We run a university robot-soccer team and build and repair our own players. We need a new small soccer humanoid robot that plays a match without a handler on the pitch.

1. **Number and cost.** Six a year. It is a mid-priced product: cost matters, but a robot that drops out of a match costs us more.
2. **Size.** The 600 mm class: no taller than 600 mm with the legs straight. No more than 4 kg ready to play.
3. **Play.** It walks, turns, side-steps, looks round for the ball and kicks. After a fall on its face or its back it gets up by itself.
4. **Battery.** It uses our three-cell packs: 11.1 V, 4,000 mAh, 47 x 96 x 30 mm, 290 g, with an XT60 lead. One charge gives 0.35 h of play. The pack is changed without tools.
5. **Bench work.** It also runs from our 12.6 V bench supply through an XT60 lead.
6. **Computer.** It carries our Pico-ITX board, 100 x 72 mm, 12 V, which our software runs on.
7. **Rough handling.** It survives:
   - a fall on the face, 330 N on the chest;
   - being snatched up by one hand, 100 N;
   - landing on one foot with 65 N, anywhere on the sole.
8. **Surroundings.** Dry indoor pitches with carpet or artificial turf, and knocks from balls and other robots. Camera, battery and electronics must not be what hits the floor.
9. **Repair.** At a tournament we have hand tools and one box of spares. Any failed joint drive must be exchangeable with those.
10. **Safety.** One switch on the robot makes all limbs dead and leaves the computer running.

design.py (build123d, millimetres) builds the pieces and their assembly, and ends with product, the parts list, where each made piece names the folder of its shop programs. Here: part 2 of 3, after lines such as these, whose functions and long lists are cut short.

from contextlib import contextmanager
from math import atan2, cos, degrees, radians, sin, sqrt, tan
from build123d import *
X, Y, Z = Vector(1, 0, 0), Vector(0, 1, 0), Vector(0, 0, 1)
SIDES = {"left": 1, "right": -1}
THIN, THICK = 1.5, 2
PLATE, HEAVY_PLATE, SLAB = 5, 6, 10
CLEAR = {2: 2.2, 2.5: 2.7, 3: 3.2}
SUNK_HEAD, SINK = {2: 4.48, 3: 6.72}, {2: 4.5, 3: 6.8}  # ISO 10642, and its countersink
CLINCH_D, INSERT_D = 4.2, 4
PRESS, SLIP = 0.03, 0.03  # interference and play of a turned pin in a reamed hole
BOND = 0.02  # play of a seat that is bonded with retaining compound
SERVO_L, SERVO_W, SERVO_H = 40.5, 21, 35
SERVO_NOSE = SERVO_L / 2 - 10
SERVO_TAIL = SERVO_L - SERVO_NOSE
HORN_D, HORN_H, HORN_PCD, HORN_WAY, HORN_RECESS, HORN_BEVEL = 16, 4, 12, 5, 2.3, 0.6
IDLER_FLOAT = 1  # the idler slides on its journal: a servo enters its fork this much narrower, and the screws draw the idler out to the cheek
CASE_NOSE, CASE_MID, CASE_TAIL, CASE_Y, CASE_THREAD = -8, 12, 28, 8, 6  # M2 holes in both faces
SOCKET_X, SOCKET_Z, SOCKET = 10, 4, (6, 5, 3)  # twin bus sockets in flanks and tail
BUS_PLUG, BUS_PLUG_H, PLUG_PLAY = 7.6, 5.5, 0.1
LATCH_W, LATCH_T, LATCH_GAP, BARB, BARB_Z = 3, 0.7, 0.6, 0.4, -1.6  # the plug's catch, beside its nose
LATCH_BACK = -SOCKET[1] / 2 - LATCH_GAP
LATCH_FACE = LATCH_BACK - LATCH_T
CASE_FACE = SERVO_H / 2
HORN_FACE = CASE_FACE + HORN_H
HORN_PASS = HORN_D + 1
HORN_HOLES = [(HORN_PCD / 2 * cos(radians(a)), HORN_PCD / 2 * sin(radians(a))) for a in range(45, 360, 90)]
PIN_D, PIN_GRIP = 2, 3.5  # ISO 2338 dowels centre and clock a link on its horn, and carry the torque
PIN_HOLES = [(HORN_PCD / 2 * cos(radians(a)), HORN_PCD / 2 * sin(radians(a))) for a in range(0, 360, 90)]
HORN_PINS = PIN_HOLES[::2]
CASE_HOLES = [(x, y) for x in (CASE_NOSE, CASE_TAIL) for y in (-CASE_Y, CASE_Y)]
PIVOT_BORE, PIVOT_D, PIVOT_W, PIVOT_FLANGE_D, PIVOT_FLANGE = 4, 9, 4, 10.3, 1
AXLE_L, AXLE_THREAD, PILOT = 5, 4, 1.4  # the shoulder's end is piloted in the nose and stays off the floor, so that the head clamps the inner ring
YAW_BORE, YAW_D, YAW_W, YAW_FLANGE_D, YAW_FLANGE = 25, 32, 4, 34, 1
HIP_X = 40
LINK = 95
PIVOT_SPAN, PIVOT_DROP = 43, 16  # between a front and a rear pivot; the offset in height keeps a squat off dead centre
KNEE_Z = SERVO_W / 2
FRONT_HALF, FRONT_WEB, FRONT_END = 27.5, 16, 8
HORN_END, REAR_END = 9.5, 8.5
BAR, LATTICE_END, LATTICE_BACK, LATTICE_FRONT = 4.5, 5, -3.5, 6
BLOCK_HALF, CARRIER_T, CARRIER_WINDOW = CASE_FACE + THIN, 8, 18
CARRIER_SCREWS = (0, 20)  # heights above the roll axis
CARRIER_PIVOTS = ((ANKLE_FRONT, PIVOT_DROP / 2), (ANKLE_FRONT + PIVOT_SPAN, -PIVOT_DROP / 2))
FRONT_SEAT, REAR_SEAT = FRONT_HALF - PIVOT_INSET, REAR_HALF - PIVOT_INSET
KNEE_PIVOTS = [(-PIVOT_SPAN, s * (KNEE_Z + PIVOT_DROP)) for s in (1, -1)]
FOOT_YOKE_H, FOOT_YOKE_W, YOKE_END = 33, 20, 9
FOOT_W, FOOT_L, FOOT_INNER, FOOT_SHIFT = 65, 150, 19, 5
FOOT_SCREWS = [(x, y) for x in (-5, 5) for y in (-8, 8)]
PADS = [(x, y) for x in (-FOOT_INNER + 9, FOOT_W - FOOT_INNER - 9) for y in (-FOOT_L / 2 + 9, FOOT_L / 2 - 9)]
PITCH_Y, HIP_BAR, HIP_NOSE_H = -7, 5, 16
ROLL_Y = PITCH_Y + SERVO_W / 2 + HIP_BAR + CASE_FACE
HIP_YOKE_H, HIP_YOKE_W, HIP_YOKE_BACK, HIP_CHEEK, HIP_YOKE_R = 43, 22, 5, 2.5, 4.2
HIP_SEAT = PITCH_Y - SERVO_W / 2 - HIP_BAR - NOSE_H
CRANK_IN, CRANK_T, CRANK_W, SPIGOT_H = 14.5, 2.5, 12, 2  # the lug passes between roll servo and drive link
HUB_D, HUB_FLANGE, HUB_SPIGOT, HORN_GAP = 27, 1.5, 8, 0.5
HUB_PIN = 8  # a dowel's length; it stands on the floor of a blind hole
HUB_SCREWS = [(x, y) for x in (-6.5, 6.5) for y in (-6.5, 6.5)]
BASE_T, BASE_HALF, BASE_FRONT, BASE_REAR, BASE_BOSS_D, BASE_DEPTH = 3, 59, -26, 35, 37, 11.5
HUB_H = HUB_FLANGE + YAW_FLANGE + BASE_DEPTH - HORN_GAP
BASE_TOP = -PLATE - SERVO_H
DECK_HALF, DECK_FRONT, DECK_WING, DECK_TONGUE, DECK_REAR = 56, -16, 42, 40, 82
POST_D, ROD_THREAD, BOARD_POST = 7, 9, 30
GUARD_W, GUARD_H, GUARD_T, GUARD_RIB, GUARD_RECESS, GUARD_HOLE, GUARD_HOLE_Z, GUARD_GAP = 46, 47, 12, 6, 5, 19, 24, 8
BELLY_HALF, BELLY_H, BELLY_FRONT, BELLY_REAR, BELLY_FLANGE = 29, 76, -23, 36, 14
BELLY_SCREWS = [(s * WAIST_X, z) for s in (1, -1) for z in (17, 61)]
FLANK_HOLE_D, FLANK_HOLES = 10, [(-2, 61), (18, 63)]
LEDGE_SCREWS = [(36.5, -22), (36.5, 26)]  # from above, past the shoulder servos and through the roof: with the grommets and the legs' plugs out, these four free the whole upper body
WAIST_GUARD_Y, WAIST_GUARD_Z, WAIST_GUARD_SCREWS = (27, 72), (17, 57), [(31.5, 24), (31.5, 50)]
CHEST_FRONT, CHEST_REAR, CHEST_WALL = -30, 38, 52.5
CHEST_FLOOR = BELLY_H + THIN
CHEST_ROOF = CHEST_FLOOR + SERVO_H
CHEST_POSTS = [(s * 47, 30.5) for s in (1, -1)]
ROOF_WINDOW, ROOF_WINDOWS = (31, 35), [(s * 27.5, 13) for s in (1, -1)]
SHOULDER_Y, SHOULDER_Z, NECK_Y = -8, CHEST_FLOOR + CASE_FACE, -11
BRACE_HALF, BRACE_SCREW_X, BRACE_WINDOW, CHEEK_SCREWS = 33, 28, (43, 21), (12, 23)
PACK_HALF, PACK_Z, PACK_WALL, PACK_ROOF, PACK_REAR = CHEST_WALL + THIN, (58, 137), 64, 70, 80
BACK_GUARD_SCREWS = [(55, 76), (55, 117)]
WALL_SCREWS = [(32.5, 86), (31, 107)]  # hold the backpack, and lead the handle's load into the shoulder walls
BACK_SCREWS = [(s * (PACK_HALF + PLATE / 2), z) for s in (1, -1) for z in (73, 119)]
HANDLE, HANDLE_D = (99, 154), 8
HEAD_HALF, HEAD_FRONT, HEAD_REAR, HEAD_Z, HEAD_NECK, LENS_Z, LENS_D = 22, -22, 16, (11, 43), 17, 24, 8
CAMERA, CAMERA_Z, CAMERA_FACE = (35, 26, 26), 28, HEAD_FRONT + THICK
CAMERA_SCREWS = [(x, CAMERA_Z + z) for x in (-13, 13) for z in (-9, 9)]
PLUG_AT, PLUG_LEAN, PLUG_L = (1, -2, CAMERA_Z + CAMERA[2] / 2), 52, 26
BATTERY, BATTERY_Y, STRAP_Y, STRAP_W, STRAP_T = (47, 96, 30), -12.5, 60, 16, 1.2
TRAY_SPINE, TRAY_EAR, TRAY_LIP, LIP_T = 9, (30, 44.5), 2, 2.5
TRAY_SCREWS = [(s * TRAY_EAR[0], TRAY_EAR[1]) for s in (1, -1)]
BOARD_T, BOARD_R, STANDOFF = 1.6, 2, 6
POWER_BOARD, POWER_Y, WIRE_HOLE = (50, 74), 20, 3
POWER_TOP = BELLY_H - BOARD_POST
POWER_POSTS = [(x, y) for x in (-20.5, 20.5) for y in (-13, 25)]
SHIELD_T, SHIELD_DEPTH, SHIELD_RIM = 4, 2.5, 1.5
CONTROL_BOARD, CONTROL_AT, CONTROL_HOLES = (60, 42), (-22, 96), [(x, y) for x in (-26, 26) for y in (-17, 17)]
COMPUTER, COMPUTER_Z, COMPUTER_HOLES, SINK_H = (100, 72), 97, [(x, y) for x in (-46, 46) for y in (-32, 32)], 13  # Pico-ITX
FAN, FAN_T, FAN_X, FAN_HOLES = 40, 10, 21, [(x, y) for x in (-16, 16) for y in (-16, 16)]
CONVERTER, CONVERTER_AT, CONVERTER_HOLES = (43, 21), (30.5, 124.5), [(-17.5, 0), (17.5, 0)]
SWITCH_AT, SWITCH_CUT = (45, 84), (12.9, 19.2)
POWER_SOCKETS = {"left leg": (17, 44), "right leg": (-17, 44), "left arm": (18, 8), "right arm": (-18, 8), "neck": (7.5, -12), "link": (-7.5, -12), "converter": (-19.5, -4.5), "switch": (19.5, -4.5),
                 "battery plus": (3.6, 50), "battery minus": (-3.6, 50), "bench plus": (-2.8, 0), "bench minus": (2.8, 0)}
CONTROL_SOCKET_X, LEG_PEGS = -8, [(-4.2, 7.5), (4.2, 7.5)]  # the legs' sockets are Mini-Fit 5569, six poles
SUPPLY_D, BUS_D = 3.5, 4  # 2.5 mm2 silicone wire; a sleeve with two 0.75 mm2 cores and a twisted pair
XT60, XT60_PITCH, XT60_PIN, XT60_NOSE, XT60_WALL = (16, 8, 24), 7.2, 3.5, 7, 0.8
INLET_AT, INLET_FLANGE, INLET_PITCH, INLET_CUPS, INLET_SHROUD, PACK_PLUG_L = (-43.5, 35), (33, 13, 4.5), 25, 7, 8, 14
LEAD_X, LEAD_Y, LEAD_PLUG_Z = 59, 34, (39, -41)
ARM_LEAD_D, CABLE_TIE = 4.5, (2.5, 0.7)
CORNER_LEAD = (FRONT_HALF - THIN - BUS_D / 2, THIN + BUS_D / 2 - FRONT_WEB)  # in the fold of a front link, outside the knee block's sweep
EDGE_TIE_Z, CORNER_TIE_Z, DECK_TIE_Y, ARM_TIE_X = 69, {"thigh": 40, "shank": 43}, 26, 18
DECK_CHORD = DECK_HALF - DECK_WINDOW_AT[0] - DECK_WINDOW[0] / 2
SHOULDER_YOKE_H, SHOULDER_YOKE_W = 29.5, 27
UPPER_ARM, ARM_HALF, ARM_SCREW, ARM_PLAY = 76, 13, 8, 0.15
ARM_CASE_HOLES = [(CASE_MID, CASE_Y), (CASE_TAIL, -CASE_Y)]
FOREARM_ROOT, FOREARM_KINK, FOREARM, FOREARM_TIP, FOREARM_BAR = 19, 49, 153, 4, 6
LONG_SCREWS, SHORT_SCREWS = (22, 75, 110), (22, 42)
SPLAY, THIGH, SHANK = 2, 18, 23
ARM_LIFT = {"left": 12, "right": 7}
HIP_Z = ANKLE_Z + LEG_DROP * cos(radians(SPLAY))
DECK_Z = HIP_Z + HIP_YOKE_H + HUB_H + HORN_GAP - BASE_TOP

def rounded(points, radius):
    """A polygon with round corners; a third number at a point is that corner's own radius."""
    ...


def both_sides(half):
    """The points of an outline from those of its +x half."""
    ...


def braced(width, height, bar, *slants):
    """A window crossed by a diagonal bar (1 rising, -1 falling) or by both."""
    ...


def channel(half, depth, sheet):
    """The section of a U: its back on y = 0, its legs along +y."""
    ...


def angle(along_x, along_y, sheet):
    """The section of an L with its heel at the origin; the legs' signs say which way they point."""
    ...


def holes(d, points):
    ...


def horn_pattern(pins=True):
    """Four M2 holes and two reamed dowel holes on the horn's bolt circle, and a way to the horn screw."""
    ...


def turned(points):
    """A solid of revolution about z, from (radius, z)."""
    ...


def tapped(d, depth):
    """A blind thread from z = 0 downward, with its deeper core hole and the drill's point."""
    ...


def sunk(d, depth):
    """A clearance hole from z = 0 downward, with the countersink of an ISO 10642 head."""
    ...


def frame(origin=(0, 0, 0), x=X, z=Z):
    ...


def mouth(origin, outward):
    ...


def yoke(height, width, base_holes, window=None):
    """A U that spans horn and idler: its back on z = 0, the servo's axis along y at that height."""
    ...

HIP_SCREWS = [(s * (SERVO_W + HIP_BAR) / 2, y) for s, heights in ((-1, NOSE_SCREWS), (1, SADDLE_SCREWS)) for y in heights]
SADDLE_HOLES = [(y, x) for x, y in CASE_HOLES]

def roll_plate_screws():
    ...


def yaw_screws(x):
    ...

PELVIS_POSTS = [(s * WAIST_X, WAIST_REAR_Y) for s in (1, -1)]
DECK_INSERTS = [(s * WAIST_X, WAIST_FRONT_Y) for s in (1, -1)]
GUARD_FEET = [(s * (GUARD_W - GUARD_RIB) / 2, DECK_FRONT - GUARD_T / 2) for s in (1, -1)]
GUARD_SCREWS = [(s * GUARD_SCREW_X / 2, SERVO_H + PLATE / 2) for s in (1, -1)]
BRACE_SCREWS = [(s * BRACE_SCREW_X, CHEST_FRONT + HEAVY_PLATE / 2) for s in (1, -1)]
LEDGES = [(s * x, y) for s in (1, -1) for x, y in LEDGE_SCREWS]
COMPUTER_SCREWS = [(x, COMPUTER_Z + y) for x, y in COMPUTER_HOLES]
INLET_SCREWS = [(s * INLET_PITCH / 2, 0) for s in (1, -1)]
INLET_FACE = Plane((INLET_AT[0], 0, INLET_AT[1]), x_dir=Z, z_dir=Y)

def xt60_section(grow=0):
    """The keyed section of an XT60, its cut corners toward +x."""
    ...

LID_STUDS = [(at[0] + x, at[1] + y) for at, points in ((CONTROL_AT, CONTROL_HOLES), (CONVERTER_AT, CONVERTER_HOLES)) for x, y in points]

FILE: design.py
def make_back_plate():
    """Lid of the backpack, with the fan's inlet, the servo switch, the body controller and the computer's converter; y is up, z forward"""
    wide, narrow = PACK_HALF + PLATE + 1, PACK_HALF - 1
    with BuildPart() as lid:
        with BuildSketch():
            add(rounded(both_sides([(wide, 68), (wide, 123), (narrow, 123, 1), (narrow, PACK_Z[1] - THIN)]), 3))
            add(holes(CLEAR[2], BACK_SCREWS), mode=Mode.SUBTRACT)
            add(holes(CLINCH_D, LID_STUDS), mode=Mode.SUBTRACT)
            with Locations(SWITCH_AT):
                Rectangle(*SWITCH_CUT, mode=Mode.SUBTRACT)
            with Locations((FAN_X + 1, COMPUTER_Z)), GridLocations(0, 6.5, 1, 6):
                SlotOverall(26, 4.5, mode=Mode.SUBTRACT)
            with Locations(CONTROL_AT), GridLocations(0, 7, 1, 4):
                SlotOverall(40, 4, mode=Mode.SUBTRACT)
        extrude(amount=THIN)
    return lid.part


def make_camera_bracket():
    """The open-topped box on the neck horn: a face, two sides and a foot."""
    low, high = HEAD_Z
    with BuildPart() as head:
        extrude(Pos(0, HEAD_FRONT, low) * channel(HEAD_HALF, HEAD_REAR - HEAD_FRONT, THICK), amount=high - low)
        extrude(Plane.YZ * Pos(HEAD_FRONT, 0) * angle(HORN_END - HEAD_FRONT, low + 1, THICK), amount=HEAD_NECK, both=True)
        extrude(horn_pattern(), amount=THICK, mode=Mode.SUBTRACT)
        with BuildSketch(Plane.XZ.offset(-HEAD_FRONT)):
            add(holes(LENS_D + 1, [(0, LENS_Z)]))
            add(holes(CLEAR[2], CAMERA_SCREWS))
            with Locations((0, 10.5)):
                SlotOverall(21, 5)
        extrude(amount=-THICK, mode=Mode.SUBTRACT)
        extrude(Plane.YZ * Pos(-1, (low + high) / 2) * braced(26, 23, 4, 1), amount=HEAD_HALF, both=True, mode=Mode.SUBTRACT)
    return head.part


def bare_board(size, points):
    with BuildPart() as board:
        with BuildSketch():
            RectangleRounded(*size, BOARD_R)
            add(holes(CLEAR[3], points), mode=Mode.SUBTRACT)
        extrude(amount=BOARD_T)
    return board.part


POWER_HOLES = [(x, y - POWER_Y) for x, y in POWER_POSTS]


def make_power_board():
    """Ideal diodes for pack and bench lead, servo switch transistors, brake chopper, a fuse for each of the seven chains, and their sockets"""
    with BuildPart() as board:
        add(bare_board(POWER_BOARD, POWER_HOLES))
        wires = [(x, y - POWER_Y) for name, (x, y) in POWER_SOCKETS.items() if name.endswith(("plus", "minus"))]
        pegs = [(s * POWER_SOCKETS["left leg"][0] + x, POWER_SOCKETS["left leg"][1] + y - POWER_Y) for s in (1, -1) for x, y in LEG_PEGS]
        extrude(holes(WIRE_HOLE, wires + pegs), amount=BOARD_T, mode=Mode.SUBTRACT)
    return board.part


def shield_pocket():
    with BuildSketch() as pocket:
        Rectangle(*(side - 2 * SHIELD_RIM for side in POWER_BOARD))
        add(holes(POST_D + 1, POWER_HOLES), mode=Mode.SUBTRACT)
        fillet(pocket.vertices(), 2.2)
    return pocket.sketch


def make_board_shield():
    """Covers the pins and the brake chopper under the power board, where the pack slides past"""
    with BuildPart() as shield:
        with BuildSketch():
            RectangleRounded(*POWER_BOARD, BOARD_R)
        extrude(amount=SHIELD_T)
        extrude(Plane.XY.offset(SHIELD_T) * shield_pocket(), amount=-SHIELD_DEPTH, mode=Mode.SUBTRACT)
        with Locations(*(mouth((x, y, 0), -Z) for x, y in POWER_HOLES)):
            add(sunk(3, SHIELD_T), mode=Mode.SUBTRACT)
    return shield.part


def make_control_board():
    """Gait processor, gyros and accelerometers, RS-485 driver with its bias, and low-voltage alarm"""
    return bare_board(CONTROL_BOARD, CONTROL_HOLES)


# ---------------------------------------------------------------- arms

def make_shoulder_yoke():
    return yoke(SHOULDER_YOKE_H, SHOULDER_YOKE_W, horn_pattern(), rounded([(-8.5, 8.5), (8.5, 8.5), (0, 22)], 1.5))


ARM_SCREWS = [(a, b) for a in (-ARM_SCREW, ARM_SCREW) for b in (-ARM_SCREW, ARM_SCREW)]


def make_arm_bracket():
    """Half of an upper arm, in its servo's frame: a U over the tail. Two stand back to back, crossed."""
    back, end = UPPER_ARM / 2, HORN_PASS / 2 + 0.5
    with BuildPart() as bracket:
        extrude(Plane((back, 0, 0), x_dir=Z, z_dir=-Y) * channel(BLOCK_HALF + ARM_PLAY, back - end, THIN), amount=ARM_HALF, both=True)
        with BuildSketch():
            add(rounded([(back + 1, -ARM_HALF, 0), (back + 1, ARM_HALF, 0), (end, ARM_HALF), (end, -7), (20.5, -ARM_HALF)], 2))
            add(rounded([(14.5, 10.5), (32, 10.5), (32, -7)], 1), mode=Mode.SUBTRACT)
            add(rounded([(11.5, 4), (11.5, -5.5), (21, -10.5), (26, -10.5)], 1), mode=Mode.SUBTRACT)
            add(holes(CLEAR[2], ARM_CASE_HOLES), mode=Mode.SUBTRACT)
        extrude(amount=BLOCK_HALF + 1, both=True, mode=Mode.INTERSECT)
        with BuildSketch(Plane.YZ.offset(back)):
            add(holes(CLEAR[2], ARM_SCREWS))
            Circle(6)
        extrude(amount=-THIN, mode=Mode.SUBTRACT)
    return bracket.part


def make_forearm():
    """The pointed truss between the two forearm straps; x counts from the elbow's axis."""
    top, bar = HORN_FACE, FOREARM_BAR
    slope = (2 * top - FOREARM_TIP) / (FOREARM - FOREARM_KINK)
    under = lambda x: (x, top - bar - slope * (x - FOREARM_KINK + 1))
    with BuildPart() as truss:
        with BuildSketch():
            add(rounded([(FOREARM_ROOT, -top), (FOREARM, -top), (FOREARM, FOREARM_TIP - top, 2), (FOREARM_KINK, top, 4), (FOREARM_ROOT, top)], 0.5))
            add(rounded([(FOREARM_ROOT + bar, bar - top), under(86), under(FOREARM_KINK - 1), (FOREARM_ROOT + bar, top - bar)], 1), mode=Mode.SUBTRACT)
            add(rounded([(50, bar - top), (FOREARM_KINK - 1 + 2 * (top - bar) / slope, bar - top), under(97)], 1), mode=Mode.SUBTRACT)
        extrude(amount=HEAVY_PLATE)
        for s, screws_x in ((-1, LONG_SCREWS), (1, SHORT_SCREWS)):
            with Locations(mouth((screws_x[0], s * top, HEAVY_PLATE / 2), s * Y)):
                add(tapped(2, 7), mode=Mode.SUBTRACT)
            with Locations(*(mouth((x, s * top, HEAVY_PLATE / 2), s * Y) for x in screws_x[1:])):
                Hole(1, bar + 0.5)
    return truss.part


def forearm_strap(length, screws_x, pins):
    tip = (length - 4, 0)
    with BuildPart() as strap:
        with BuildSketch():
            lean = (HORN_END - 4) / tip[0]
            edge = [(x + r * lean, r * sqrt(1 - lean * lean)) for x, r in ((0, HORN_END), (tip[0], 4))]
            add(rounded([*edge, *((x, -y) for x, y in reversed(edge))], 0))
            Circle(HORN_END)
            add(holes(8, [tip]))
            add(horn_pattern(pins), mode=Mode.SUBTRACT)
            add(holes(CLEAR[2], [(x, 0) for x in screws_x]), mode=Mode.SUBTRACT)
        extrude(amount=THICK)
    return strap.part


def make_long_strap():
    return forearm_strap(FOREARM - 6, LONG_SCREWS, pins=True)


def make_short_strap():
    return forearm_strap(FOREARM_KINK, SHORT_SCREWS, pins=False)


# ---------------------------------------------------------------- bought parts

CASE_THREADS = [(x, y, s) for x in (CASE_NOSE, CASE_MID, CASE_TAIL) for y in (-CASE_Y, CASE_Y) for s in (1, -1)]
TAIL = 0
SOCKET_FACES = {TAIL: frame((SERVO_TAIL, 0, 0), Z, X), **{s: frame((SOCKET_X, s * SERVO_W / 2, 0), s * Z, s * Y) for s in (1, -1)}}


def socket_key(fit=0):
    """A bus socket, or its plug's nose, from z = 0 downward; the cut corner is its key."""
    x, y = (SOCKET[0] + fit) / 2, (SOCKET[1] + fit) / 2
    with BuildPart() as key:
        extrude(rounded([(-x, -y), (x, -y), (x, y - 1.5), (x - 1.5, y), (-x, y)], 0), amount=-SOCKET[2])
    return key.part


def bus_socket():
    """The keyed socket, with a way for the plug's latch and the ledge that its barb hooks under."""
    wall, ledge, floor = LATCH_FACE - PLUG_PLAY / 2, BARB_Z + PLUG_PLAY, -SOCKET[2]
    with BuildPart() as room:
        add(socket_key())
        extrude(Plane.YZ * rounded([(0, 0), (wall, 0), (wall, ledge), (wall - BARB, ledge), (wall - BARB, floor), (0, floor)], 0), amount=LATCH_W / 2 + 0.2, both=True)
    return room.part


def make_servo_case():
    with BuildPart() as case:
        with BuildSketch(Plane.XY.offset(-CASE_FACE)):
            with Locations((SERVO_L / 2 - SERVO_NOSE, 0)):
                RectangleRounded(SERVO_L, SERVO_W, 2)
        extrude(amount=SERVO_H)
        with BuildSketch(Plane.XY.offset(-10), Plane.XY.offset(9.5)):  # seams of the three case sections
            with Locations((SERVO_L / 2 - SERVO_NOSE, 0)):
                Rectangle(SERVO_L + 2, SERVO_W + 2)
                RectangleRounded(SERVO_L - 0.6, SERVO_W - 0.6, 1.7, mode=Mode.SUBTRACT)
        extrude(amount=0.5, mode=Mode.SUBTRACT)
        with Locations(*(face * Pos(s * SOCKET_Z, 0) for face in SOCKET_FACES.values() for s in (1, -1))):
            add(bus_socket(), mode=Mode.SUBTRACT)
        Hole(3.05)
        with Locations(*(mouth((x, y, s * CASE_FACE), s * Z) for x, y, s in CASE_THREADS)):
            Hole(1, CASE_THREAD)
    return case.part


def make_servo_output():
    """Output shaft with its horn, and the idler opposite, drawn out on its journal as it stands in a fork."""
    r, floor = HORN_D / 2, HORN_FACE - HORN_RECESS
    end = lambda back: [(3, back), (r, back), (r, HORN_FACE - HORN_BEVEL), (r - HORN_BEVEL, HORN_FACE), (HORN_WAY / 2, HORN_FACE), (HORN_WAY / 2, floor), (0, floor)]
    with BuildPart() as output:
        add(turned([*end(CASE_FACE + 0.1), *((x, -z) for x, z in reversed(end(CASE_FACE + IDLER_FLOAT)))]))
        with Locations(*HORN_HOLES):
            Hole(1)
        extrude(holes(PIN_D, PIN_HOLES), amount=HORN_FACE, mode=Mode.SUBTRACT)
    return output.part


def make_bus_plug():
    """Keyed four-pole plug whose latch lets go when its pad is pressed; the lead is dressed out of the top or another side of the cap"""
    root, tip, pad = BUS_PLUG_H - 1, 0.2 - SOCKET[2], LATCH_FACE - 1
    barb = [(LATCH_FACE + 0.2, tip), (LATCH_FACE - BARB, BARB_Z - 0.2), (LATCH_FACE - BARB, BARB_Z), (LATCH_FACE, BARB_Z)]
    latch = [(LATCH_BACK, root), (LATCH_BACK, tip), *barb, (LATCH_FACE, 0.5), (pad, 0.5), (pad, 2), (LATCH_FACE, 2), (LATCH_FACE, root)]
    with BuildPart() as plug:
        Box(BUS_PLUG, BUS_PLUG, BUS_PLUG_H, align=(Align.CENTER, Align.CENTER, Align.MIN))
        add(socket_key(-PLUG_PLAY))
        with Locations((0, LATCH_BACK + LATCH_GAP, 0)):
            Box(LATCH_W + 1, BUS_PLUG, root, align=(Align.CENTER, Align.MAX, Align.MIN), mode=Mode.SUBTRACT)
        extrude(Plane.YZ * rounded(latch, 0), amount=LATCH_W / 2, both=True)
    return plug.part


def flanged_ring(inner, d, width, flange_d, flange, lip):
    """A bearing's outer ring with its shields, which stand back from the faces; the flange is at the top."""
    r, neck = d / 2, width - flange
    return turned([(inner, 0.3), (lip, 0.3), (lip, 0), (r - 0.3, 0), (r, 0.3), (r, neck), (flange_d / 2, neck), (flange_d / 2, width), (lip, width), (lip, width - 0.3), (inner, width - 0.3)])


def make_pivot_outer():
    return flanged_ring(2.65, PIVOT_D, PIVOT_W, PIVOT_FLANGE_D, PIVOT_FLANGE, 3.8)


def ring(bore, outside, width):
    return turned([(bore / 2, 0), (outside / 2, 0), (outside / 2, width), (bore / 2, width)])


def make_pivot_inner():
    return ring(PIVOT_BORE, 5.2, PIVOT_W)


def make_yaw_outer():
    return flanged_ring(13.65, YAW_D, YAW_W, YAW_FLANGE_D, YAW_FLANGE, 15)


def make_yaw_inner():
    r = YAW_BORE / 2
    return turned([(r + 0.2, 0), (13.6, 0), (13.6, YAW_W), (r + 0.2, YAW_W), (r, YAW_W - 0.2), (r, 0.2)])


def shank(d, length):
    return [(0, -length), (0.38 * d, -length), (d / 2, 0.12 * d - length)]


def pan_screw(length):
    """ISO 7045 M2."""
    with BuildPart() as screw:
        add(turned([*shank(2, length), (1, 0), (2, 0), (2, 0.7), (1.7, 1.25), (1.2, 1.6), (0, 1.6)]))
        with Locations((0, 0, 1.6)):
            Box(2, 0.5, 1.8, mode=Mode.SUBTRACT)
            Box(0.5, 2, 1.8, mode=Mode.SUBTRACT)
    return screw.part


def button_screw(d, length):
    """ISO 7380."""
    r, high, key = {2.5: (2.35, 1.4, 1.5), 3: (2.85, 1.65, 2)}[d]
    with BuildPart() as screw:
        add(turned([*shank(d, length), (d / 2, 0), (r, 0), (r, 0.15 * high), (0.8 * r, 0.65 * high), (0.45 * r, high), (0, high)]))
        with BuildSketch(Plane.XY.offset(high)):
            RegularPolygon(key / 2, 6, major_radius=False)
        extrude(amount=-0.65 * high, mode=Mode.SUBTRACT)
    return screw.part


def sunk_screw(d, length):
    """ISO 10642."""
    r = SUNK_HEAD[d] / 2
    with BuildPart() as screw:
        add(turned([*shank(d, length), (d / 2, d / 2 - r), (r, 0), (0, 0)]))
        with BuildSketch():
            RegularPolygon(d / 3, 6, major_radius=False)
        extrude(amount=-0.4 * d, mode=Mode.SUBTRACT)
    return screw.part


def make_axle():
    """A low-head shoulder screw with a ground shoulder and an M3 thread."""
    r = (PIVOT_BORE - BOND) / 2
    with BuildPart() as screw:
        add(turned([*shank(3, AXLE_L + AXLE_THREAD), (1.5, -AXLE_L), (r - 0.2, -AXLE_L), (r, 0.2 - AXLE_L), (r, 0), (3, 0), (3, 1.7), (2.7, 2), (0, 2)]))
        with BuildSketch(Plane.XY.offset(2)):
            RegularPolygon(1, 6, major_radius=False)
        extrude(amount=-1.8, mode=Mode.SUBTRACT)
    return screw.part


def dowel(length):
    """ISO 2338."""
    with BuildPart() as pin:
        Cylinder(PIN_D / 2, length, align=(Align.CENTER, Align.CENTER, Align.MIN))
        chamfer(pin.edges().filter_by(GeomType.CIRCLE), 0.2)
    return pin.part


def make_nut():
    """ISO 4032 M2."""
    with BuildPart() as nut:
        with BuildSketch():
            RegularPolygon(2, 6, major_radius=False)
            Circle(1, mode=Mode.SUBTRACT)
        extrude(amount=1.6)
    return nut.part


def make_clinch_nut():
    return turned([(1.5, -0.9), (CLINCH_D / 2, -0.9), (CLINCH_D / 2, 0), (3.15, 0), (3.15, 1.5), (1.5, 1.5)])


def make_standoff():
    return ring(3, CLINCH_D, STANDOFF)


def make_insert():
    return turned([(1.5, -4), (INSERT_D / 2, -4), (INSERT_D / 2, 0), (1.5, 0)])


def cable_tie(inside):
    with BuildPart() as tie:
        with BuildSketch():
            add(inside)
            offset(amount=CABLE_TIE[1])
            add(inside, mode=Mode.SUBTRACT)
        extrude(amount=CABLE_TIE[0] / 2, both=True)
    return tie.part


EDGE_CHORD = 5.6  # from the front edge of a thigh link's cheek to its top window
EDGE_LEAD = (FRONT_HALF - THIN / 2, 1 - LATTICE_FRONT - EDGE_CHORD - BUS_D / 2)


def make_cable_tie():
    """Round the front chord of a thigh link and the lead that lies on its edge; the lead is at the origin"""
    r = BUS_D / 2
    return cable_tie(rounded(both_sides([(r, -r, r - 0.1), (r, r), (THIN / 2, r + EDGE_CHORD)]), 0))


def make_corner_cable_tie():
    """Round the fold of a front link, from a window of its face to one of its cheek, and the lead in that corner, which is at the origin"""
    r, outside = BUS_D / 2, BUS_D / 2 + THIN
    face, cheek = FRONT_HALF - 4 * THIN - CORNER_LEAD[0], -LATTICE_FRONT - CORNER_LEAD[1]
    return cable_tie(rounded([(face, -outside), (outside, -outside, 2 * THIN), (outside, cheek), (r, cheek), (face, r / 2)], 0))


def make_deck_cable_tie():
    """Round the outer chord of the deck and both leads of a leg, which lie side by side under it"""
    return cable_tie(rounded(both_sides([(DECK_CHORD / 2, 0), (DECK_CHORD / 2, -PLATE + 1), (BUS_D, -PLATE - 1), (BUS_D, -PLATE - BUS_D, 1.9)]), 0))


def make_arm_cable_tie():
    """Round a shoulder roll servo with its bracket, and the two leads on its flank"""
    side, leads = BLOCK_HALF + ARM_PLAY, SERVO_W / 2 + (BUS_PLUG_H + ARM_LEAD_D) / 2
    return cable_tie(rounded(both_sides([(side, ARM_HALF), (side, -ARM_HALF), (SOCKET_Z + 1, -leads)]), 0))


def make_edge_strip():
    """A rubber U round a roof window, where the arm's lead rubs"""
    width, length = ROOF_WINDOW
    with BuildPart() as strip:
        with BuildSketch(Plane.XY.offset(-0.8)):
            RectangleRounded(width + 2, length + 2, 6)
            RectangleRounded(width - 2, length - 2, 4, mode=Mode.SUBTRACT)
        extrude(amount=THIN + 1.6)
        with BuildSketch():
            Rectangle(width + 4, length + 4)
            RectangleRounded(width, length, 5, mode=Mode.SUBTRACT)
        extrude(amount=THIN, mode=Mode.SUBTRACT)
    return strip.part


def make_grommet():
    """A split strain-relief grommet: it is laid round both wires of a finished supply lead, and its hole squeezes it shut on them"""
    r = FLANK_HOLE_D / 2
    with BuildPart() as grommet:
        add(turned([(0, -2.5), (r - 0.5, -2.5), (r + 0.5, 0), (r, 0), (r, THICK), (r + 1, THICK), (r + 1, THICK + 2), (0, THICK + 2)]))
        with GridLocations(0, SUPPLY_D + 0.5, 1, 2):
            Hole(SUPPLY_D / 2)
    return grommet.part


def make_battery():
    with BuildPart() as pack:
        Box(*BATTERY, align=(Align.CENTER, Align.MIN, Align.MIN))
        fillet(pack.edges().filter_by(Axis.Y).group_by(Axis.Z)[-1], 2)
    return pack.part


def make_battery_strap():
    """Hook-and-loop, round pack, tray and deck."""
    half, top = BATTERY[0] / 2, PLATE + BATTERY[2]
    with BuildPart() as strap:
        with BuildSketch(Plane.XZ):
            add(rounded(both_sides([(half + STRAP_T, -PLATE - STRAP_T, STRAP_T), (half + STRAP_T, top + STRAP_T, 2 + STRAP_T)]), 0))
            add(rounded(both_sides([(half, -PLATE, 0), (half, top, 2)]), 0), mode=Mode.SUBTRACT)
        extrude(amount=STRAP_W / 2, both=True)
    return strap.part


FAN_SCREWS = [(x - FAN_X, y) for x, y in FAN_HOLES]


def make_computer():
    """Pico-ITX board with its finned heat sink, tapped for a fan, and a row of sockets along each long edge."""
    with BuildPart() as computer:
        add(bare_board(COMPUTER, COMPUTER_HOLES))
        with Locations((0, 0, BOARD_T)):
            Box(76, 40, 4, align=(Align.CENTER, Align.CENTER, Align.MIN))
            with GridLocations(6, 0, 13, 1):
                Box(1.5, 40, SINK_H, align=(Align.CENTER, Align.CENTER, Align.MIN))
            with GridLocations(24, 60, 3, 2):
                Box(15, 10, 7, align=(Align.CENTER, Align.CENTER, Align.MIN))
        extrude(Plane.XY.offset(BOARD_T) * holes(6, FAN_SCREWS), amount=SINK_H)
        with Locations(*((x, y, BOARD_T + SINK_H) for x, y in FAN_SCREWS)):
            Hole(1.5, 8)
    return computer.part


def make_fan():
    with BuildPart() as fan:
        with BuildSketch():
            RectangleRounded(FAN, FAN, 3)
            Circle(FAN / 2 - 1, mode=Mode.SUBTRACT)
            Circle(9)
            add(holes(CLEAR[3], FAN_HOLES), mode=Mode.SUBTRACT)
        extrude(amount=FAN_T)
        with PolarLocations(14, 4):
            Box(11, 2, 1.5, align=(Align.CENTER, Align.CENTER, Align.MIN))
    return fan.part


def make_converter():
    """Buck-boost module with its choke, capacitors and a socket for each lead."""
    with BuildPart() as module:
        add(bare_board(CONVERTER, CONVERTER_HOLES))
        with Locations((0, 1.5, BOARD_T)):
            Box(10, 10, 5, align=(Align.CENTER, Align.CENTER, Align.MIN))
            with GridLocations(19, 0, 2, 1):
                Cylinder(4, 8, align=(Align.CENTER, Align.CENTER, Align.MIN))
        with Locations((17.5, 0, BOARD_T)), GridLocations(0, 14, 1, 2):
            Box(7.4, 5.8, 7, align=(Align.CENTER, Align.CENTER, Align.MIN))
    return module.part


def make_switch():
    with BuildPart() as switch:
        Box(21, 15, 2, align=(Align.CENTER, Align.CENTER, Align.MIN))
        Box(19, 12.7, 11, align=(Align.CENTER, Align.CENTER, Align.MAX))
        extrude(Plane.XZ * rounded([(-8.3, 2), (8.3, 2), (8.3, 5), (0, 3), (-8.3, 3)], 0), amount=5, both=True)
        with GridLocations(7, 0, 2, 1):
            Box(0.8, 4.8, 17, align=(Align.CENTER, Align.CENTER, Align.MAX))
    return switch.part


def make_camera():
    """Cased wide-angle module with its moulded lead outlet, in the bracket's frame."""
    face, r = CAMERA_FACE, LENS_D / 2
    with BuildPart() as camera:
        with Locations((0, face, CAMERA_Z)):
            Box(*CAMERA, align=(Align.CENTER, Align.MIN, Align.CENTER))
        fillet(camera.edges().filter_by(Axis.Y), 2)
        with Locations(mouth((0, face, LENS_Z), -Y)):
            add(turned([(0, 0), (r, 0), (r, 3), (r - 1, 3), (r - 1, 2.3), (1.5, 2.8), (0, 3)]))
        with BuildSketch(Plane(Pos(*PLUG_AT) * Rot(0, -PLUG_LEAN, 0)).offset(-7)):
            RectangleRounded(10, 13, 2.5)
        extrude(amount=7 + PLUG_L)
        with Locations(*(mouth((x, face, z), -Y) for x, z in CAMERA_SCREWS)):
            Hole(1, 5)
    return camera.part


def make_supply_plug():
    """A mated XT60 pair."""
    width, thick, length = XT60
    with BuildPart() as plug:
        extrude(xt60_section(), amount=length / 2, both=True)
        with GridLocations(0, thick, 1, 2):
            Box(width - 8, 1, length - 8, mode=Mode.SUBTRACT)
    return plug.part


XT60_POLES = [(s * XT60_PITCH / 2, 0) for s in (1, -1)]
INLET_FLOOR = INLET_SHROUD - XT60_NOSE - 0.3


def make_pack_inlet():
    """An XT60 for a panel, which lies on z = 0: the shroud stands through it, and the flange with its two nuts and the sleeved solder cups lie behind"""
    length, width, thick = INLET_FLANGE
    with BuildPart() as inlet:
        with BuildSketch():
            SlotOverall(length, width)
            add(holes(3, INLET_SCREWS), mode=Mode.SUBTRACT)
        extrude(amount=-thick)
        extrude(holes(SUPPLY_D + 1.5, XT60_POLES), amount=-INLET_CUPS)
        extrude(xt60_section(), amount=INLET_SHROUD)
        extrude(Plane.XY.offset(INLET_FLOOR) * xt60_section(-XT60_WALL), amount=INLET_SHROUD, mode=Mode.SUBTRACT)
        extrude(holes(XT60_PIN + PRESS, XT60_POLES), amount=INLET_SHROUD - 1)
    return inlet.part


def make_pack_plug():
    """The XT60 on the pack's lead; the inlet's split pins spring in its two bores"""
    with BuildPart() as plug:
        extrude(xt60_section(), amount=PACK_PLUG_L)
        extrude(xt60_section(-XT60_WALL - PLUG_PLAY), amount=-XT60_NOSE)
        extrude(holes(XT60_PIN, XT60_POLES), amount=-XT60_NOSE, mode=Mode.SUBTRACT)
        with Locations((0, 0, PACK_PLUG_L / 2)), GridLocations(0, XT60[1], 1, 2):
            Box(XT60[0] - 8, 1, PACK_PLUG_L - 6, mode=Mode.SUBTRACT)
    return plug.part


# ---------------------------------------------------------------- putting it together

PLACES, BODIES, STEPS = {}, {"torso": []}, [[]]
JOINS, JOINTS, LOOPS, DRIVES, TOOLS, FRAMES, OUTLETS = [], [], [], [], [], {}, {}
FLIP = Rot(180, 0, 0)
SERVO_RATED, SERVO_STALL, SERVO_SPEED = 1.6, 4.7, 285  # N m (a third of stall), N m, degrees a second at 11.1 V
PAN5, PAN6, PAN8, PAN10, PAN12 = (f"Pan screw M2x{n}" for n in (5, 6, 8, 10, 12))


def spot(at, point=(0, 0, 0)):
    return [round(v, 3) for v in (at * Pos(*point)).position]


def way(at, direction=Z):
    return [round(v, 5) for v in (at * Pos(*direction)).position - at.position]


def copy(piece, at, body="torso"):
    PLACES.setdefault(piece, []).append(at)
    name = f"{piece}-{len(PLACES[piece])}"
    BODIES.setdefault(body, []).append(name)
    return name


def step(names, source=None, travel=0, **more):
    STEPS[-1].append({"put": names, **({"from": list(source), "travel": travel} if source else {}), **more})


def put(piece, at, body="torso", source=Z, travel=30):
    """One copy, brought in from the direction source of its own frame."""
    name = copy(piece, at, body)
    step([name], way(at, source) if STEPS[-1] else None, travel)
    return name


def fasten(piece, at, points, body="torso", travel=14):
    """Screws or nuts at those points of the face that they bear on."""
    names = [copy(piece, at * Pos(*p), body) for p in points]
    step(names, way(at), travel)
    return names


def press(piece, at, points, into, body="torso"):
    JOINS.extend([name, into, "press"] for name in fasten(piece, at, points, body))


def tie_on(piece, at, to, body="torso"):
    name = copy(piece, at, body)
    step([name], in_place="tied")
    JOINS.append([name, to, "tie"])


@contextmanager
def group(name, source, travel):
    """What is built aside and brought in as one."""
    STEPS.append([])
    yield
    steps = STEPS.pop()
    STEPS[-1].append({"group": name, "steps": steps})
    step(["@" + name], source if len(STEPS[-1]) > 1 else None, travel)


def below(points):
    """The same points, for a face that FLIP has turned over."""
    return [(x, -y) for x, y in points]


def faces(at, height):
    return at * Pos(0, 0, height), at * FLIP * Pos(0, 0, height)


def servo(at, horn_x, fixed, moving, source=Z, travel=50, path=None):
    """Case and output; horn_x is the way that the driven piece points."""
    horn = frame(at.position, horn_x, way(at))
    pair = [copy("Servo case", at, fixed), copy("Servo output", horn, moving)]
    if path:
        step(pair, path=path)
    else:
        step(pair, way(at, source) if STEPS[-1] else None, travel)
    return pair, horn


def plug(name, pair, case, body, face, twin, lead=None):
    """A bus plug in the tail or a flank (1, -1) of a servo; lead is the way that its lead leaves, in the servo's frame, if not straight out."""
    seat = Pos(0, 0, twin * SOCKET_Z) * SOCKET_FACES[face]
    JOINS.append([put("Bus plug", case * seat, body, travel=5), pair[0], "snap"])
    cap = Vector(spot(seat, (0, 0, BUS_PLUG_H / 2 if lead else BUS_PLUG_H)))
    OUTLETS[name] = body, case, cap + lead * BUS_PLUG / 2 if lead else cap, lead or Vector(way(SOCKET_FACES[face]))


def on_horn(face, name, body, thick=THICK, screw=PAN5):
    """Two dowels, which stand proud to be pulled, and four screws; face is the horn's."""
    press("Dowel pin 2x8", face * Pos(0, 0, -PIN_GRIP), HORN_PINS, name, body)
    fasten(screw, face * Pos(0, 0, thick), HORN_HOLES, body)


def in_fork(horn, name, body):
    driven, idler = faces(horn, HORN_FACE)
    on_horn(driven, name, body)
    fasten(PAN5, idler * Pos(0, 0, THICK), HORN_HOLES, body)


def hinge(name, on, moves, at, axis, limits, by=None):
    JOINTS.append({"name": name, "type": "hinge", "on": on, "moves": moves, "at": spot(at), "axis": way(at, axis), "range": list(limits)})
    if by:
        DRIVES.append({"joint": name, "by": by, "rated": SERVO_RATED, "peak": SERVO_STALL, "speed": SERVO_SPEED, "brake": False})


def ankle_block(side, at, body, foot_body):
    """A roll servo, tail up, between two plates and two carriers."""
    case = at * frame(x=Z, z=-Y)
    pair, horn = servo(case, X, body, foot_body)
    plates = [at * frame((0, s * CASE_FACE, 0), -s * X, s * Y) for s in (-1, 1)]
    for plate in plates:
        put("Roll plate", plate, body)
        fasten(PAN6, plate * Pos(0, 0, THIN) * Rot(0, 0, 90), CASE_HOLES, body)
    for s, piece in ((1, "Carrier B"), (-1, "Carrier A")):
        put(piece, at * frame((s * (BLOCK_HALF - CARRIER_T), 0, CARRIER_SCREWS[1]), Y, s * X), body)
    for plate in plates:
        fasten("Button screw M2.5x6", plate * Pos(0, 0, THIN), roll_plate_screws(), body)
    plug(f"{side} ankle", pair, case, body, TAIL, -1, Z)
    return pair, horn

def hip_block(side, at, body, yoke_body, crank_body):
    """The pitch servo in front and the roll servo behind it, both tail up, and a crank on each side."""
    roll_case, pitch_case = at * frame((0, ROLL_Y, 0), Z, Y), at * frame((0, PITCH_Y, 0), Z, X)
    roll = servo(roll_case, X, body, yoke_body)
    saddle = at * frame((0, ROLL_Y - CASE_FACE, 0), X, -Y)
    put("Hip saddle", saddle, body)
    fasten("Countersunk screw M2x10", saddle * Pos(0, 0, HIP_BAR), SADDLE_HOLES, body)
    pitch = servo(pitch_case, Y, body, crank_body, Y)
    put("Hip nose", at * frame((0, PITCH_Y - SERVO_W / 2, 0), X, -Y), body)
    for s, case_face in zip((1, -1), faces(pitch_case, BLOCK_HALF)):
        outward = lambda x: at * frame((s * x, PITCH_Y, 0), Y, s * X)
        put("Hip plate", at * frame((s * (CASE_FACE + THIN / 2) - THIN / 2, PITCH_Y, 0), Y, X), body, s * Z)
        fasten(PAN6, case_face, CASE_HOLES, body)
        fasten(PAN6, outward(BLOCK_HALF), [(x, s * y) for x, y in HIP_SCREWS], body)
        crank = put("Hip crank A" if s > 0 else "Hip crank B", outward(CRANK_IN), crank_body)
        if s > 0:
            press("Dowel pin 2x6", outward(HORN_FACE - PIN_GRIP), HORN_PINS, crank, crank_body)
        fasten("Countersunk screw M2x6", outward(HORN_FACE + CRANK_T), HORN_HOLES, crank_body)
    plug(f"{side} hip roll in", roll[0], roll_case, body, TAIL, 1, Z)
    plug(f"{side} hip roll out", roll[0], roll_case, body, TAIL, -1, -Z)
    plug(f"{side} hip pitch", pitch[0], pitch_case, body, TAIL, SIDES[side], -Y)
    return roll, pitch


def pivot(seat, name, body, block):
    """A bearing is bonded into the piece name from outside, and its axle clamps the inner ring on the block's nose."""
    rings = [copy("Pivot outer ring", seat, body), copy("Pivot inner ring", seat, block)]
    step(rings, way(seat), 8)
    JOINS.append([rings[0], name, "glue"])
    fasten("Shoulder screw 4x5", seat * Pos(0, 0, PIVOT_W), [(0, 0)], block)


def pivots(name, at, body, half, blocks):
    """Both sides of a link; blocks maps each pivot's height to the body that carries the inner ring."""
    for height, block in blocks.items():
        for s in (1, -1):
            pivot(at * frame((s * half, 0, height), Y, s * X), name, body, block)


def leg(side, yaw_pair):
    s = SIDES[side]
    yoke_body, hip_body, crank_body, knee_body, ankle_body, foot_body = (f"{side} {n}" for n in ("hip yoke", "hip block", "hip crank", "knee block", "ankle block", "foot"))
    upright = Pos(s * HIP_X, 0, HIP_Z)
    hip = upright * Rot(0, -s * SPLAY, 0)
    knee = hip * Pos(0, PITCH_Y + PIVOT_SPAN - LINK * sin(radians(THIGH)), -PIVOT_DROP - LINK * cos(radians(THIGH)) - KNEE_Z)
    ankle = knee * Pos(0, LINK * sin(radians(SHANK)) - CARRIER_PIVOTS[1][0], -KNEE_Z - LINK * cos(radians(SHANK)) - CARRIER_SCREWS[1] - PIVOT_DROP / 2)
    turns, ups = {"thigh": Rot(-THIGH, 0, 0), "shank": Rot(SHANK, 0, 0) * Rot(0, 180, 0)}, {"thigh": 1, "shank": -1}
    rear = {n: knee * Pos(0, 0, up * KNEE_Z) * turns[n] for n, up in ups.items()}
    front = {n: knee * Pos(0, *point) * turns[n] for n, point in zip(turns, KNEE_PIVOTS)}
    FRAMES.update({hip_body: hip, knee_body: knee, ankle_body: ankle, yoke_body: upright, **{f"{side} {n} link": front[n] for n in turns}})

    hip_yoke = put("Hip yoke", upright * frame((-HIP_YOKE_W / 2, 0, 0), Y, X), yoke_body, -Y, 20)
    fasten("Countersunk screw M3x10", upright * Pos(0, 0, HIP_YOKE_H - HIP_YOKE_BACK) * FLIP, HUB_SCREWS, yoke_body)

    with group(f"{side} leg", -Z, 60):
        plates = [knee * frame((k * CASE_FACE, 0, 0), Y, k * X) for k in (-1, 1)]
        first = put("Knee plate", plates[0], knee_body)
        JOINS.extend([put("Knee tie", knee * frame((0, *point), Y, -X), knee_body, -Z, 10), first, "press"] for point in KNEE_PIVOTS)
        cases = {n: knee * frame((0, 0, up * KNEE_Z), up * Z, X) for n, up in ups.items()}
        swing = {n: servo(cases[n], way(rear[n], Y), knee_body, f"{side} {n} drive link", Z, 10) for n in turns}
        put("Knee plate", plates[1], knee_body, Z, 10)
        for n, case in cases.items():
            for face in faces(case, BLOCK_HALF):
                fasten(PAN6, face, CASE_HOLES, knee_body)
            for end, twin in (("outer", s), ("inner", -s)):
                plug(f"{side} {n} {end}", swing[n][0], case, knee_body, ups[n], twin)
        links = {}
        for n, block in (("thigh", crank_body), ("shank", ankle_body)):
            drive_link = put("Drive link", rear[n], f"{side} {n} drive link", Y, 40)
            in_fork(swing[n][1], drive_link, f"{side} {n} drive link")
            with group(block, way(rear[n]), 60):
                if n == "thigh":
                    hip_roll, hip_pitch = hip_block(side, hip, hip_body, yoke_body, crank_body)
                else:
                    ankle_roll = ankle_block(side, ankle, ankle_body, foot_body)
            pivots(drive_link, rear[n], f"{side} {n} drive link", REAR_SEAT, {LINK: block})
            links[n] = put(f"{n.title()} link", front[n], f"{side} {n} link", -Y, 40)
            pivots(links[n], front[n], f"{side} {n} link", FRONT_SEAT, {0: knee_body, LINK: block})
        tie_on("Cable tie", front["thigh"] * Pos(s * EDGE_LEAD[0], EDGE_LEAD[1], EDGE_TIE_Z), links["thigh"], f"{side} thigh link")
        for n, up in ups.items():
            corner = frame((s * up * CORNER_LEAD[0], CORNER_LEAD[1], CORNER_TIE_Z[n]), s * up * X, s * up * Z)
            tie_on("Corner cable tie", front[n] * corner, links[n], f"{side} {n} link")
        sole = Pos(ankle.position + FOOT_SHIFT * Y - (FOOT_YOKE_H + THICK) * Z) * Rot(0, 0, 90 - 90 * s)
        with group(foot_body, -Z, 50):
            foot = put("Foot", sole, foot_body)
            bracket = put("Foot bracket", Pos(ankle.position - FOOT_YOKE_H * Z), foot_body)
            fasten("Countersunk screw M2x6", sole * FLIP, FOOT_SCREWS, foot_body)
            fasten("Nut M2", sole * Pos(0, 0, 2 * THICK), FOOT_SCREWS, foot_body, 4)
            JOINS.extend([pad, foot, "glue"] for pad in fasten("Sole pad", sole * FLIP, PADS, foot_body))
        in_fork(ankle_roll[1], bracket, foot_body)
    on_horn(upright * frame((0, ROLL_Y + HORN_FACE, 0), X, Y), hip_yoke, yoke_body, HIP_CHEEK, PAN6)
    pivot(upright * frame((0, HIP_SEAT, 0), X, -Y), hip_yoke, yoke_body, hip_body)

    thigh_range, shank_range = (-30 - THIGH, 80 - THIGH), (-30 - SHANK, 80 - SHANK)
    top = Pos(0, 0, LINK)
    hinge(f"{side} hip yaw", "torso", yoke_body, upright, s * Z, (-45, 45), yaw_pair)
    hinge(f"{side} hip roll", yoke_body, hip_body, hip, -s * Y, (-15 - SPLAY, 45 - SPLAY), hip_roll[0])
    hinge(f"{side} hip pitch", hip_body, crank_body, hip * Pos(0, PITCH_Y, 0), -X, (-60, 100), hip_pitch[0])
    hinge(f"{side} hip rear pivot", crank_body, f"{side} thigh drive link", rear["thigh"] * top, -X, thigh_range)
    hinge(f"{side} thigh", f"{side} thigh drive link", knee_body, rear["thigh"], X, thigh_range, swing["thigh"][0])
    hinge(f"{side} hip front pivot", crank_body, f"{side} thigh link", front["thigh"] * top, -X, thigh_range)
    hinge(f"{side} shank", knee_body, f"{side} shank drive link", rear["shank"], -X, shank_range, swing["shank"][0])
    hinge(f"{side} ankle rear pivot", f"{side} shank drive link", ankle_body, rear["shank"] * top, X, shank_range)
    hinge(f"{side} knee front pivot", knee_body, f"{side} shank link", front["shank"], -X, shank_range)
    hinge(f"{side} ankle roll", ankle_body, foot_body, ankle, s * Y, (-35 - SPLAY, 35 - SPLAY), ankle_roll[0])
    LOOPS.append({"between": [f"{side} thigh link", knee_body], "at": spot(front["thigh"]), "axis": way(knee, X)})
    LOOPS.append({"between": [f"{side} shank link", ankle_body], "at": spot(front["shank"] * top), "axis": way(knee, X)})


def arm(side, pitch_pair):
    """Both arms are the same; the right one is turned half round about its roll axis."""
    s, lift = SIDES[side], ARM_LIFT[side]
    yoke_body, upper, lower = (f"{side} {n}" for n in ("shoulder yoke", "upper arm", "forearm"))
    root = TORSO * frame((s * (CHEST_WALL + HORN_H), SHOULDER_Y, SHOULDER_Z), -s * Z, s * X)
    shoulder_yoke = put("Shoulder yoke", root, yoke_body)
    on_horn(root, shoulder_yoke, yoke_body)
    at = Pos(spot(root, (0, 0, SHOULDER_YOKE_H))) * Rot(0, -lift if s > 0 else 180 + lift, 0)
    elbow = at * Pos(UPPER_ARM, 0, 0)
    cases = at * frame(z=-Y), elbow * frame(x=-X, z=-Z)
    FRAMES.update({upper: at, yoke_body: Pos(at.position)})
    with group(f"{side} arm", s * X, 50):
        brackets = [put("Arm bracket", case, upper, -X) for case in cases]
        fasten(PAN5, at * mouth((UPPER_ARM / 2 - THIN, 0, 0), -X), ARM_SCREWS, upper, 8)
        fasten("Nut M2", at * mouth((UPPER_ARM / 2 + THIN, 0, 0), X), ARM_SCREWS, upper, 4)
        units = [servo(case, horn_x, upper, body, -X, 30) for case, horn_x, body in zip(cases, (Z, way(at, X)), (yoke_body, lower))]
        for case in cases:
            for face, points in zip(faces(case, BLOCK_HALF + ARM_PLAY), (ARM_CASE_HOLES, below(ARM_CASE_HOLES))):
                fasten(PAN6, face, points, upper)
        for name, unit, flank, twin in (("shoulder roll in", 0, -1, 1), ("shoulder roll out", 0, -1, -1), ("elbow", 1, 1, 1)):
            plug(f"{side} {name}", units[unit][0], cases[unit], upper, flank, twin, X)
        tie_on("Arm cable tie", at * frame((ARM_TIE_X, 0, 0), Y, X), brackets[0], upper)
        with group(lower, way(at, X), 40):
            truss = put("Forearm", elbow * frame((0, HEAVY_PLATE / 2, 0), X, -Y), lower)
            for face, piece, points in zip(faces(elbow, HORN_FACE), ("Short strap", "Long strap"), (SHORT_SCREWS, LONG_SCREWS)):
                strap = put(piece, face, lower)
                fasten(PAN8, face * Pos(0, 0, THICK), [(x, 0) for x in points], lower)
        in_fork(units[1][1], strap, lower)
    in_fork(units[0][1], shoulder_yoke, yoke_body)
    hinge(f"{side} shoulder pitch", "torso", yoke_body, Pos(root.position), -X, (-140, 140), pitch_pair)
    hinge(f"{side} shoulder roll", yoke_body, upper, at, -s * Y, (-90 - lift, 30 - lift), units[0][0])
    hinge(f"{side} elbow", upper, lower, elbow, -Z, (0, 135), units[1][0])
    TOOLS.append({"on": truss, "at": spot(elbow, (FOREARM, 0, FOREARM_TIP / 2 - HORN_FACE)), "payload_kg": 0})


def pelvis():
    base_at, deck_at = TORSO * Pos(0, 0, BASE_TOP), TORSO * Pos(0, 0, -PLATE)
    under = base_at * FLIP * Pos(0, 0, BASE_T)
    base, pairs = put("Pelvis base", base_at), {}
    for side, s in SIDES.items():
        yoke_body, top = f"{side} hip yoke", base_at * Pos(s * HIP_X, 0, -HORN_GAP)
        hub_at, inner = top * Pos(0, 0, -HUB_H), []
        for seat in (hub_at * Pos(0, 0, HUB_FLANGE + YAW_W) * FLIP, top * Pos(0, 0, -YAW_W)):
            rings = [copy("Yaw outer ring", seat), copy("Yaw inner ring", seat, yoke_body)]
            step(rings, way(seat), 10)
            JOINS.append([rings[0], base, "press"])
            inner.append(rings[1])
        with group(f"{side} yaw hub", -Z, 18):
            hub = put("Yaw hub", hub_at, yoke_body)
            press("Dowel pin 2x8", top * Pos(0, 0, -HUB_PIN), PIN_HOLES, hub, yoke_body)
        # The compound sets under a weight on the upper inner ring, which preloads the pair
        JOINS.extend([hub, bearing, "glue"] for bearing in inner)
        case = base_at * frame((s * HIP_X, 0, CASE_FACE), -s * X, -Z)
        pairs[side] = servo(case, X, "torso", yoke_body, -Z, 10)[0]
        for end, twin in (("in", 1), ("out", -1)):
            plug(f"{side} hip yaw {end}", pairs[side], case, "torso", s, twin)
    fasten(PAN8, under, yaw_screws(CASE_TAIL))
    fasten("Post", base_at, PELVIS_POSTS)
    fasten("Button screw M3x10", under, below(PELVIS_POSTS))
    deck = put("Pelvis deck", deck_at)
    fasten(PAN10, TORSO, yaw_screws(CASE_TAIL) + yaw_screws(CASE_NOSE))
    press("Insert M3", TORSO, DECK_INSERTS, deck)
    guard = base_at * frame((0, DECK_FRONT, 0), X, -Y)
    put("Pelvis guard", guard)
    fasten("Button screw M2.5x10", under, below(GUARD_FEET))
    fasten(PAN12, guard * Pos(0, 0, GUARD_T - GUARD_RECESS), GUARD_SCREWS)
    return pairs, deck


def belly():
    flanks = {}
    for side, s in SIDES.items():
        with group(f"{side} flank", Z, 30):
            flanks[side] = put(f"{side.title()} flank", TORSO)
            press("Clinch nut M3", TORSO * Pos(0, 0, BELLY_H - THICK) * FLIP, [(s * x, -y) for x, y in LEDGE_SCREWS], flanks[side])
    fasten("Button screw M3x6", TORSO * Pos(0, 0, THICK), DECK_INSERTS)
    fasten("Button screw M3x14", TORSO * Pos(0, 0, THICK), PELVIS_POSTS)
    put("Belly guard", TORSO * frame((0, BELLY_FRONT, 0), X, -Y))
    fasten("Button screw M2.5x8", TORSO * frame((0, BELLY_FRONT + THICK, 0), -X, Y), BELLY_SCREWS)
    put("Battery tray", TORSO, source=Y, travel=100)
    fasten("Button screw M2.5x10", TORSO * Pos(0, 0, PLATE), TRAY_SCREWS)
    return flanks


def chest(flanks):
    floor, roof = TORSO * Pos(0, 0, BELLY_H), TORSO * Pos(0, 0, CHEST_ROOF)
    inside, brace = floor * Pos(0, 0, THIN), TORSO * frame((0, CHEST_FRONT + HEAVY_PLATE, CHEST_FLOOR), X, -Y)
    with group("chest", Z, 60):
        walls = put("Chest frame", floor)
        for s in (1, -1):
            press("Clinch nut M3", TORSO * frame((s * CHEST_WALL, 0, 0), Y, -s * X), [(y, -s * z) for y, z in WALL_SCREWS], walls)
        fasten("Post", inside, CHEST_POSTS)
        fasten("Button screw M3x8", floor * FLIP, below(CHEST_POSTS))
        with group("chest guard", -Y, 20):
            put("Chest brace", brace)
            for s in (1, -1):
                put("Chest cheek", TORSO * frame((s * BRACE_SCREW_X + SLAB / 2, CHEST_FRONT, CHEST_FLOOR), -Y, -X), source=X)
            fasten("Button screw M2.5x12", brace * Rot(0, 180, 0), [(s * BRACE_SCREW_X, y) for s in (1, -1) for y in CHEEK_SCREWS])
        fasten(PAN8, floor * FLIP, below(BRACE_SCREWS))
        fasten("Board post", floor * FLIP, below(POWER_POSTS))
        fasten("Button screw M3x8", inside, POWER_POSTS)
        put("Power board", POWER, source=-Z)
        put("Board shield", POWER * Pos(0, 0, -SHIELD_T), source=-Z)
        fasten("Countersunk screw M3x12", POWER * FLIP * Pos(0, 0, SHIELD_T), below(POWER_HOLES))
    fasten("Button screw M3x6", inside, LEDGES)
    pairs = {}
    for side, s in SIDES.items():
        JOINS.append([put("Grommet", TORSO * frame((s * (BELLY_HALF - THICK), *FLANK_HOLES[1]), Y, s * X), travel=8), flanks[side], "snap"])
        case = TORSO * frame((s * (CHEST_WALL - CASE_FACE), SHOULDER_Y, SHOULDER_Z), Y, s * X)
        pairs[side] = servo(case, Z, "torso", f"{side} shoulder yoke", path=[[-s * (HORN_H + 0.5), 0, 0], [0, 0, 40]])[0]
        fasten(PAN6, case * Pos(0, 0, BLOCK_HALF), CASE_HOLES)
        for end, twin in (("in", -1), ("out", 1)):
            plug(f"{side} shoulder pitch {end}", pairs[side], case, "torso", s, twin)
    neck = TORSO * frame((0, NECK_Y, SHOULDER_Z), Y)
    pairs["neck"] = servo(neck, X, "torso", "head")[0]
    plug("neck", pairs["neck"], neck, "torso", TAIL, -1, -Z)
    with group("roof", Z, 20):
        lid = put("Chest roof", roof)
        JOINS.extend([strip, lid, "snap"] for strip in fasten("Edge strip", roof, ROOF_WINDOWS))
    fasten(PAN6, neck * Pos(0, 0, BLOCK_HALF), CASE_HOLES)
    fasten(PAN8, roof * Pos(0, 0, THIN), BRACE_SCREWS)
    fasten("Button screw M3x8", roof * Pos(0, 0, THIN), CHEST_POSTS)
    for s in (1, -1):
        put("Waist guard", TORSO * frame((s * (BELLY_HALF + HEAVY_PLATE / 2) - HEAVY_PLATE / 2, 0, 0), Y, X), source=s * Z)
        fasten(PAN8, TORSO * frame((s * (BELLY_HALF + HEAVY_PLATE), 0, 0), Y, s * X), [(y, s * z) for y, z in WAIST_GUARD_SCREWS])
    return pairs


def head(pair):
    on_horn(HEAD, put("Camera bracket", HEAD, "head"), "head")
    put("Camera", HEAD, "head", Y, 45)
    fasten(PAN6, HEAD * frame((0, HEAD_FRONT, 0), X, -Y), CAMERA_SCREWS, "head")
    hinge("neck pan", "torso", "head", HEAD, Z, (-120, 120), pair)


def backpack():
    rearward = lambda y: TORSO * frame((0, y, 0), -X, Y)

    def guard_screws(piece, points):
        for s in (1, -1):
            fasten(piece, TORSO * frame((s * (PACK_HALF + PLATE), 0, 0), Y, s * X), [(y, s * z) for y, z in points])

    with group("backpack", Y, 40):
        pack = put("Pack frame", TORSO * Pos(0, CHEST_REAR, 0))
        studs = [copy("Standoff M3", rearward(CHEST_REAR) * Pos(*p)) for p in COMPUTER_SCREWS]
        step(studs, -Y, 10)
        JOINS.extend([stud, pack, "press"] for stud in studs)
        for s in (1, -1):
            press("Clinch nut M3", TORSO * frame((s * (PACK_HALF - THIN), 0, 0), Y, -s * X), [(y, -s * z) for y, z in BACK_GUARD_SCREWS], pack)
        put("Computer", rearward(CHEST_REAR + STANDOFF) * Pos(0, COMPUTER_Z), travel=40)
        fasten("Button screw M3x6", rearward(CHEST_REAR + STANDOFF + BOARD_T), COMPUTER_SCREWS)
        fan = rearward(CHEST_REAR + STANDOFF + BOARD_T + SINK_H) * Pos(-FAN_X, COMPUTER_Z)
        put("Fan", fan)
        fasten("Button screw M3x16", fan * Pos(0, 0, FAN_T), FAN_HOLES, travel=18)
        for s in (1, -1):
            put("Back guard", TORSO * frame((s * (PACK_HALF + PLATE / 2) - PLATE / 2, 0, 0), Y, X), source=s * Z)
        guard_screws("Button screw M3x8", BACK_GUARD_SCREWS)
        put("Handle", TORSO * frame((-PACK_HALF, *HANDLE), Y, X), source=Y)
        guard_screws("Button screw M3x12", [HANDLE])
    guard_screws("Button screw M3x8", WALL_SCREWS)
    with group("back plate", Y, 40):
        lid = put("Back plate", LID)
        studs = [copy("Standoff M3", LID * Pos(*p)) for p in LID_STUDS]
        step(studs, Y, 10)
        JOINS.extend([stud, lid, "press"] for stud in studs)
        put("Control board", CONTROL)
        fasten("Button screw M3x6", CONTROL * Pos(0, 0, BOARD_T), CONTROL_HOLES)
        put("Converter", MODULE)
        fasten("Button screw M3x6", MODULE * Pos(0, 0, BOARD_T), CONVERTER_HOLES)
        JOINS.append([put("Servo switch", LID * Pos(*SWITCH_AT) * Rot(0, 0, 90) * FLIP), lid, "snap"])
    fasten(PAN8, rearward(PACK_REAR + THIN), BACK_SCREWS)


def supply(deck):
    for s in (1, -1):
        tie_on("Deck cable tie", TORSO * frame((s * (DECK_HALF - DECK_CHORD / 2), DECK_TIE_Y, 0), X, -Y), deck)
    inlet = put("Pack inlet", INLET, source=-Z, travel=10)
    fasten("Button screw M3x6", INLET * Pos(0, 0, THIN), INLET_SCREWS)
    battery = copy("Battery", TORSO * Pos(0, BATTERY_Y, PLATE))
    step([battery], path=[[0, 0, TRAY_LIP + 0.2], [0, 110, 0]])
    strap = copy("Battery strap", TORSO * Pos(0, STRAP_Y, 0))
    step([strap], in_place="tied")
    JOINS.extend([[strap, battery, "tie"], [strap, deck, "tie"]])
    for z, turn in zip(LEAD_PLUG_Z, (90, 20)):
        put("Supply plug", TORSO * Pos(LEAD_X, LEAD_Y, z) * Rot(0, 0, turn), source=Z, travel=5)
    JOINS.append([put("Pack plug", INLET * Pos(0, 0, INLET_SHROUD), travel=15), inlet, "press"])


TORSO = Pos(0, 0, DECK_Z)
HEAD = TORSO * Pos(0, NECK_Y, CHEST_ROOF + HORN_H)
POWER = TORSO * Pos(0, POWER_Y, POWER_TOP - BOARD_T)
INLET = TORSO * Pos(0, CHEST_REAR, 0) * INLET_FACE.location
LID = TORSO * frame((0, PACK_REAR + THIN, 0), X, -Y)
CONTROL, MODULE = (LID * Pos(*at, STANDOFF) for at in (CONTROL_AT, CONVERTER_AT))
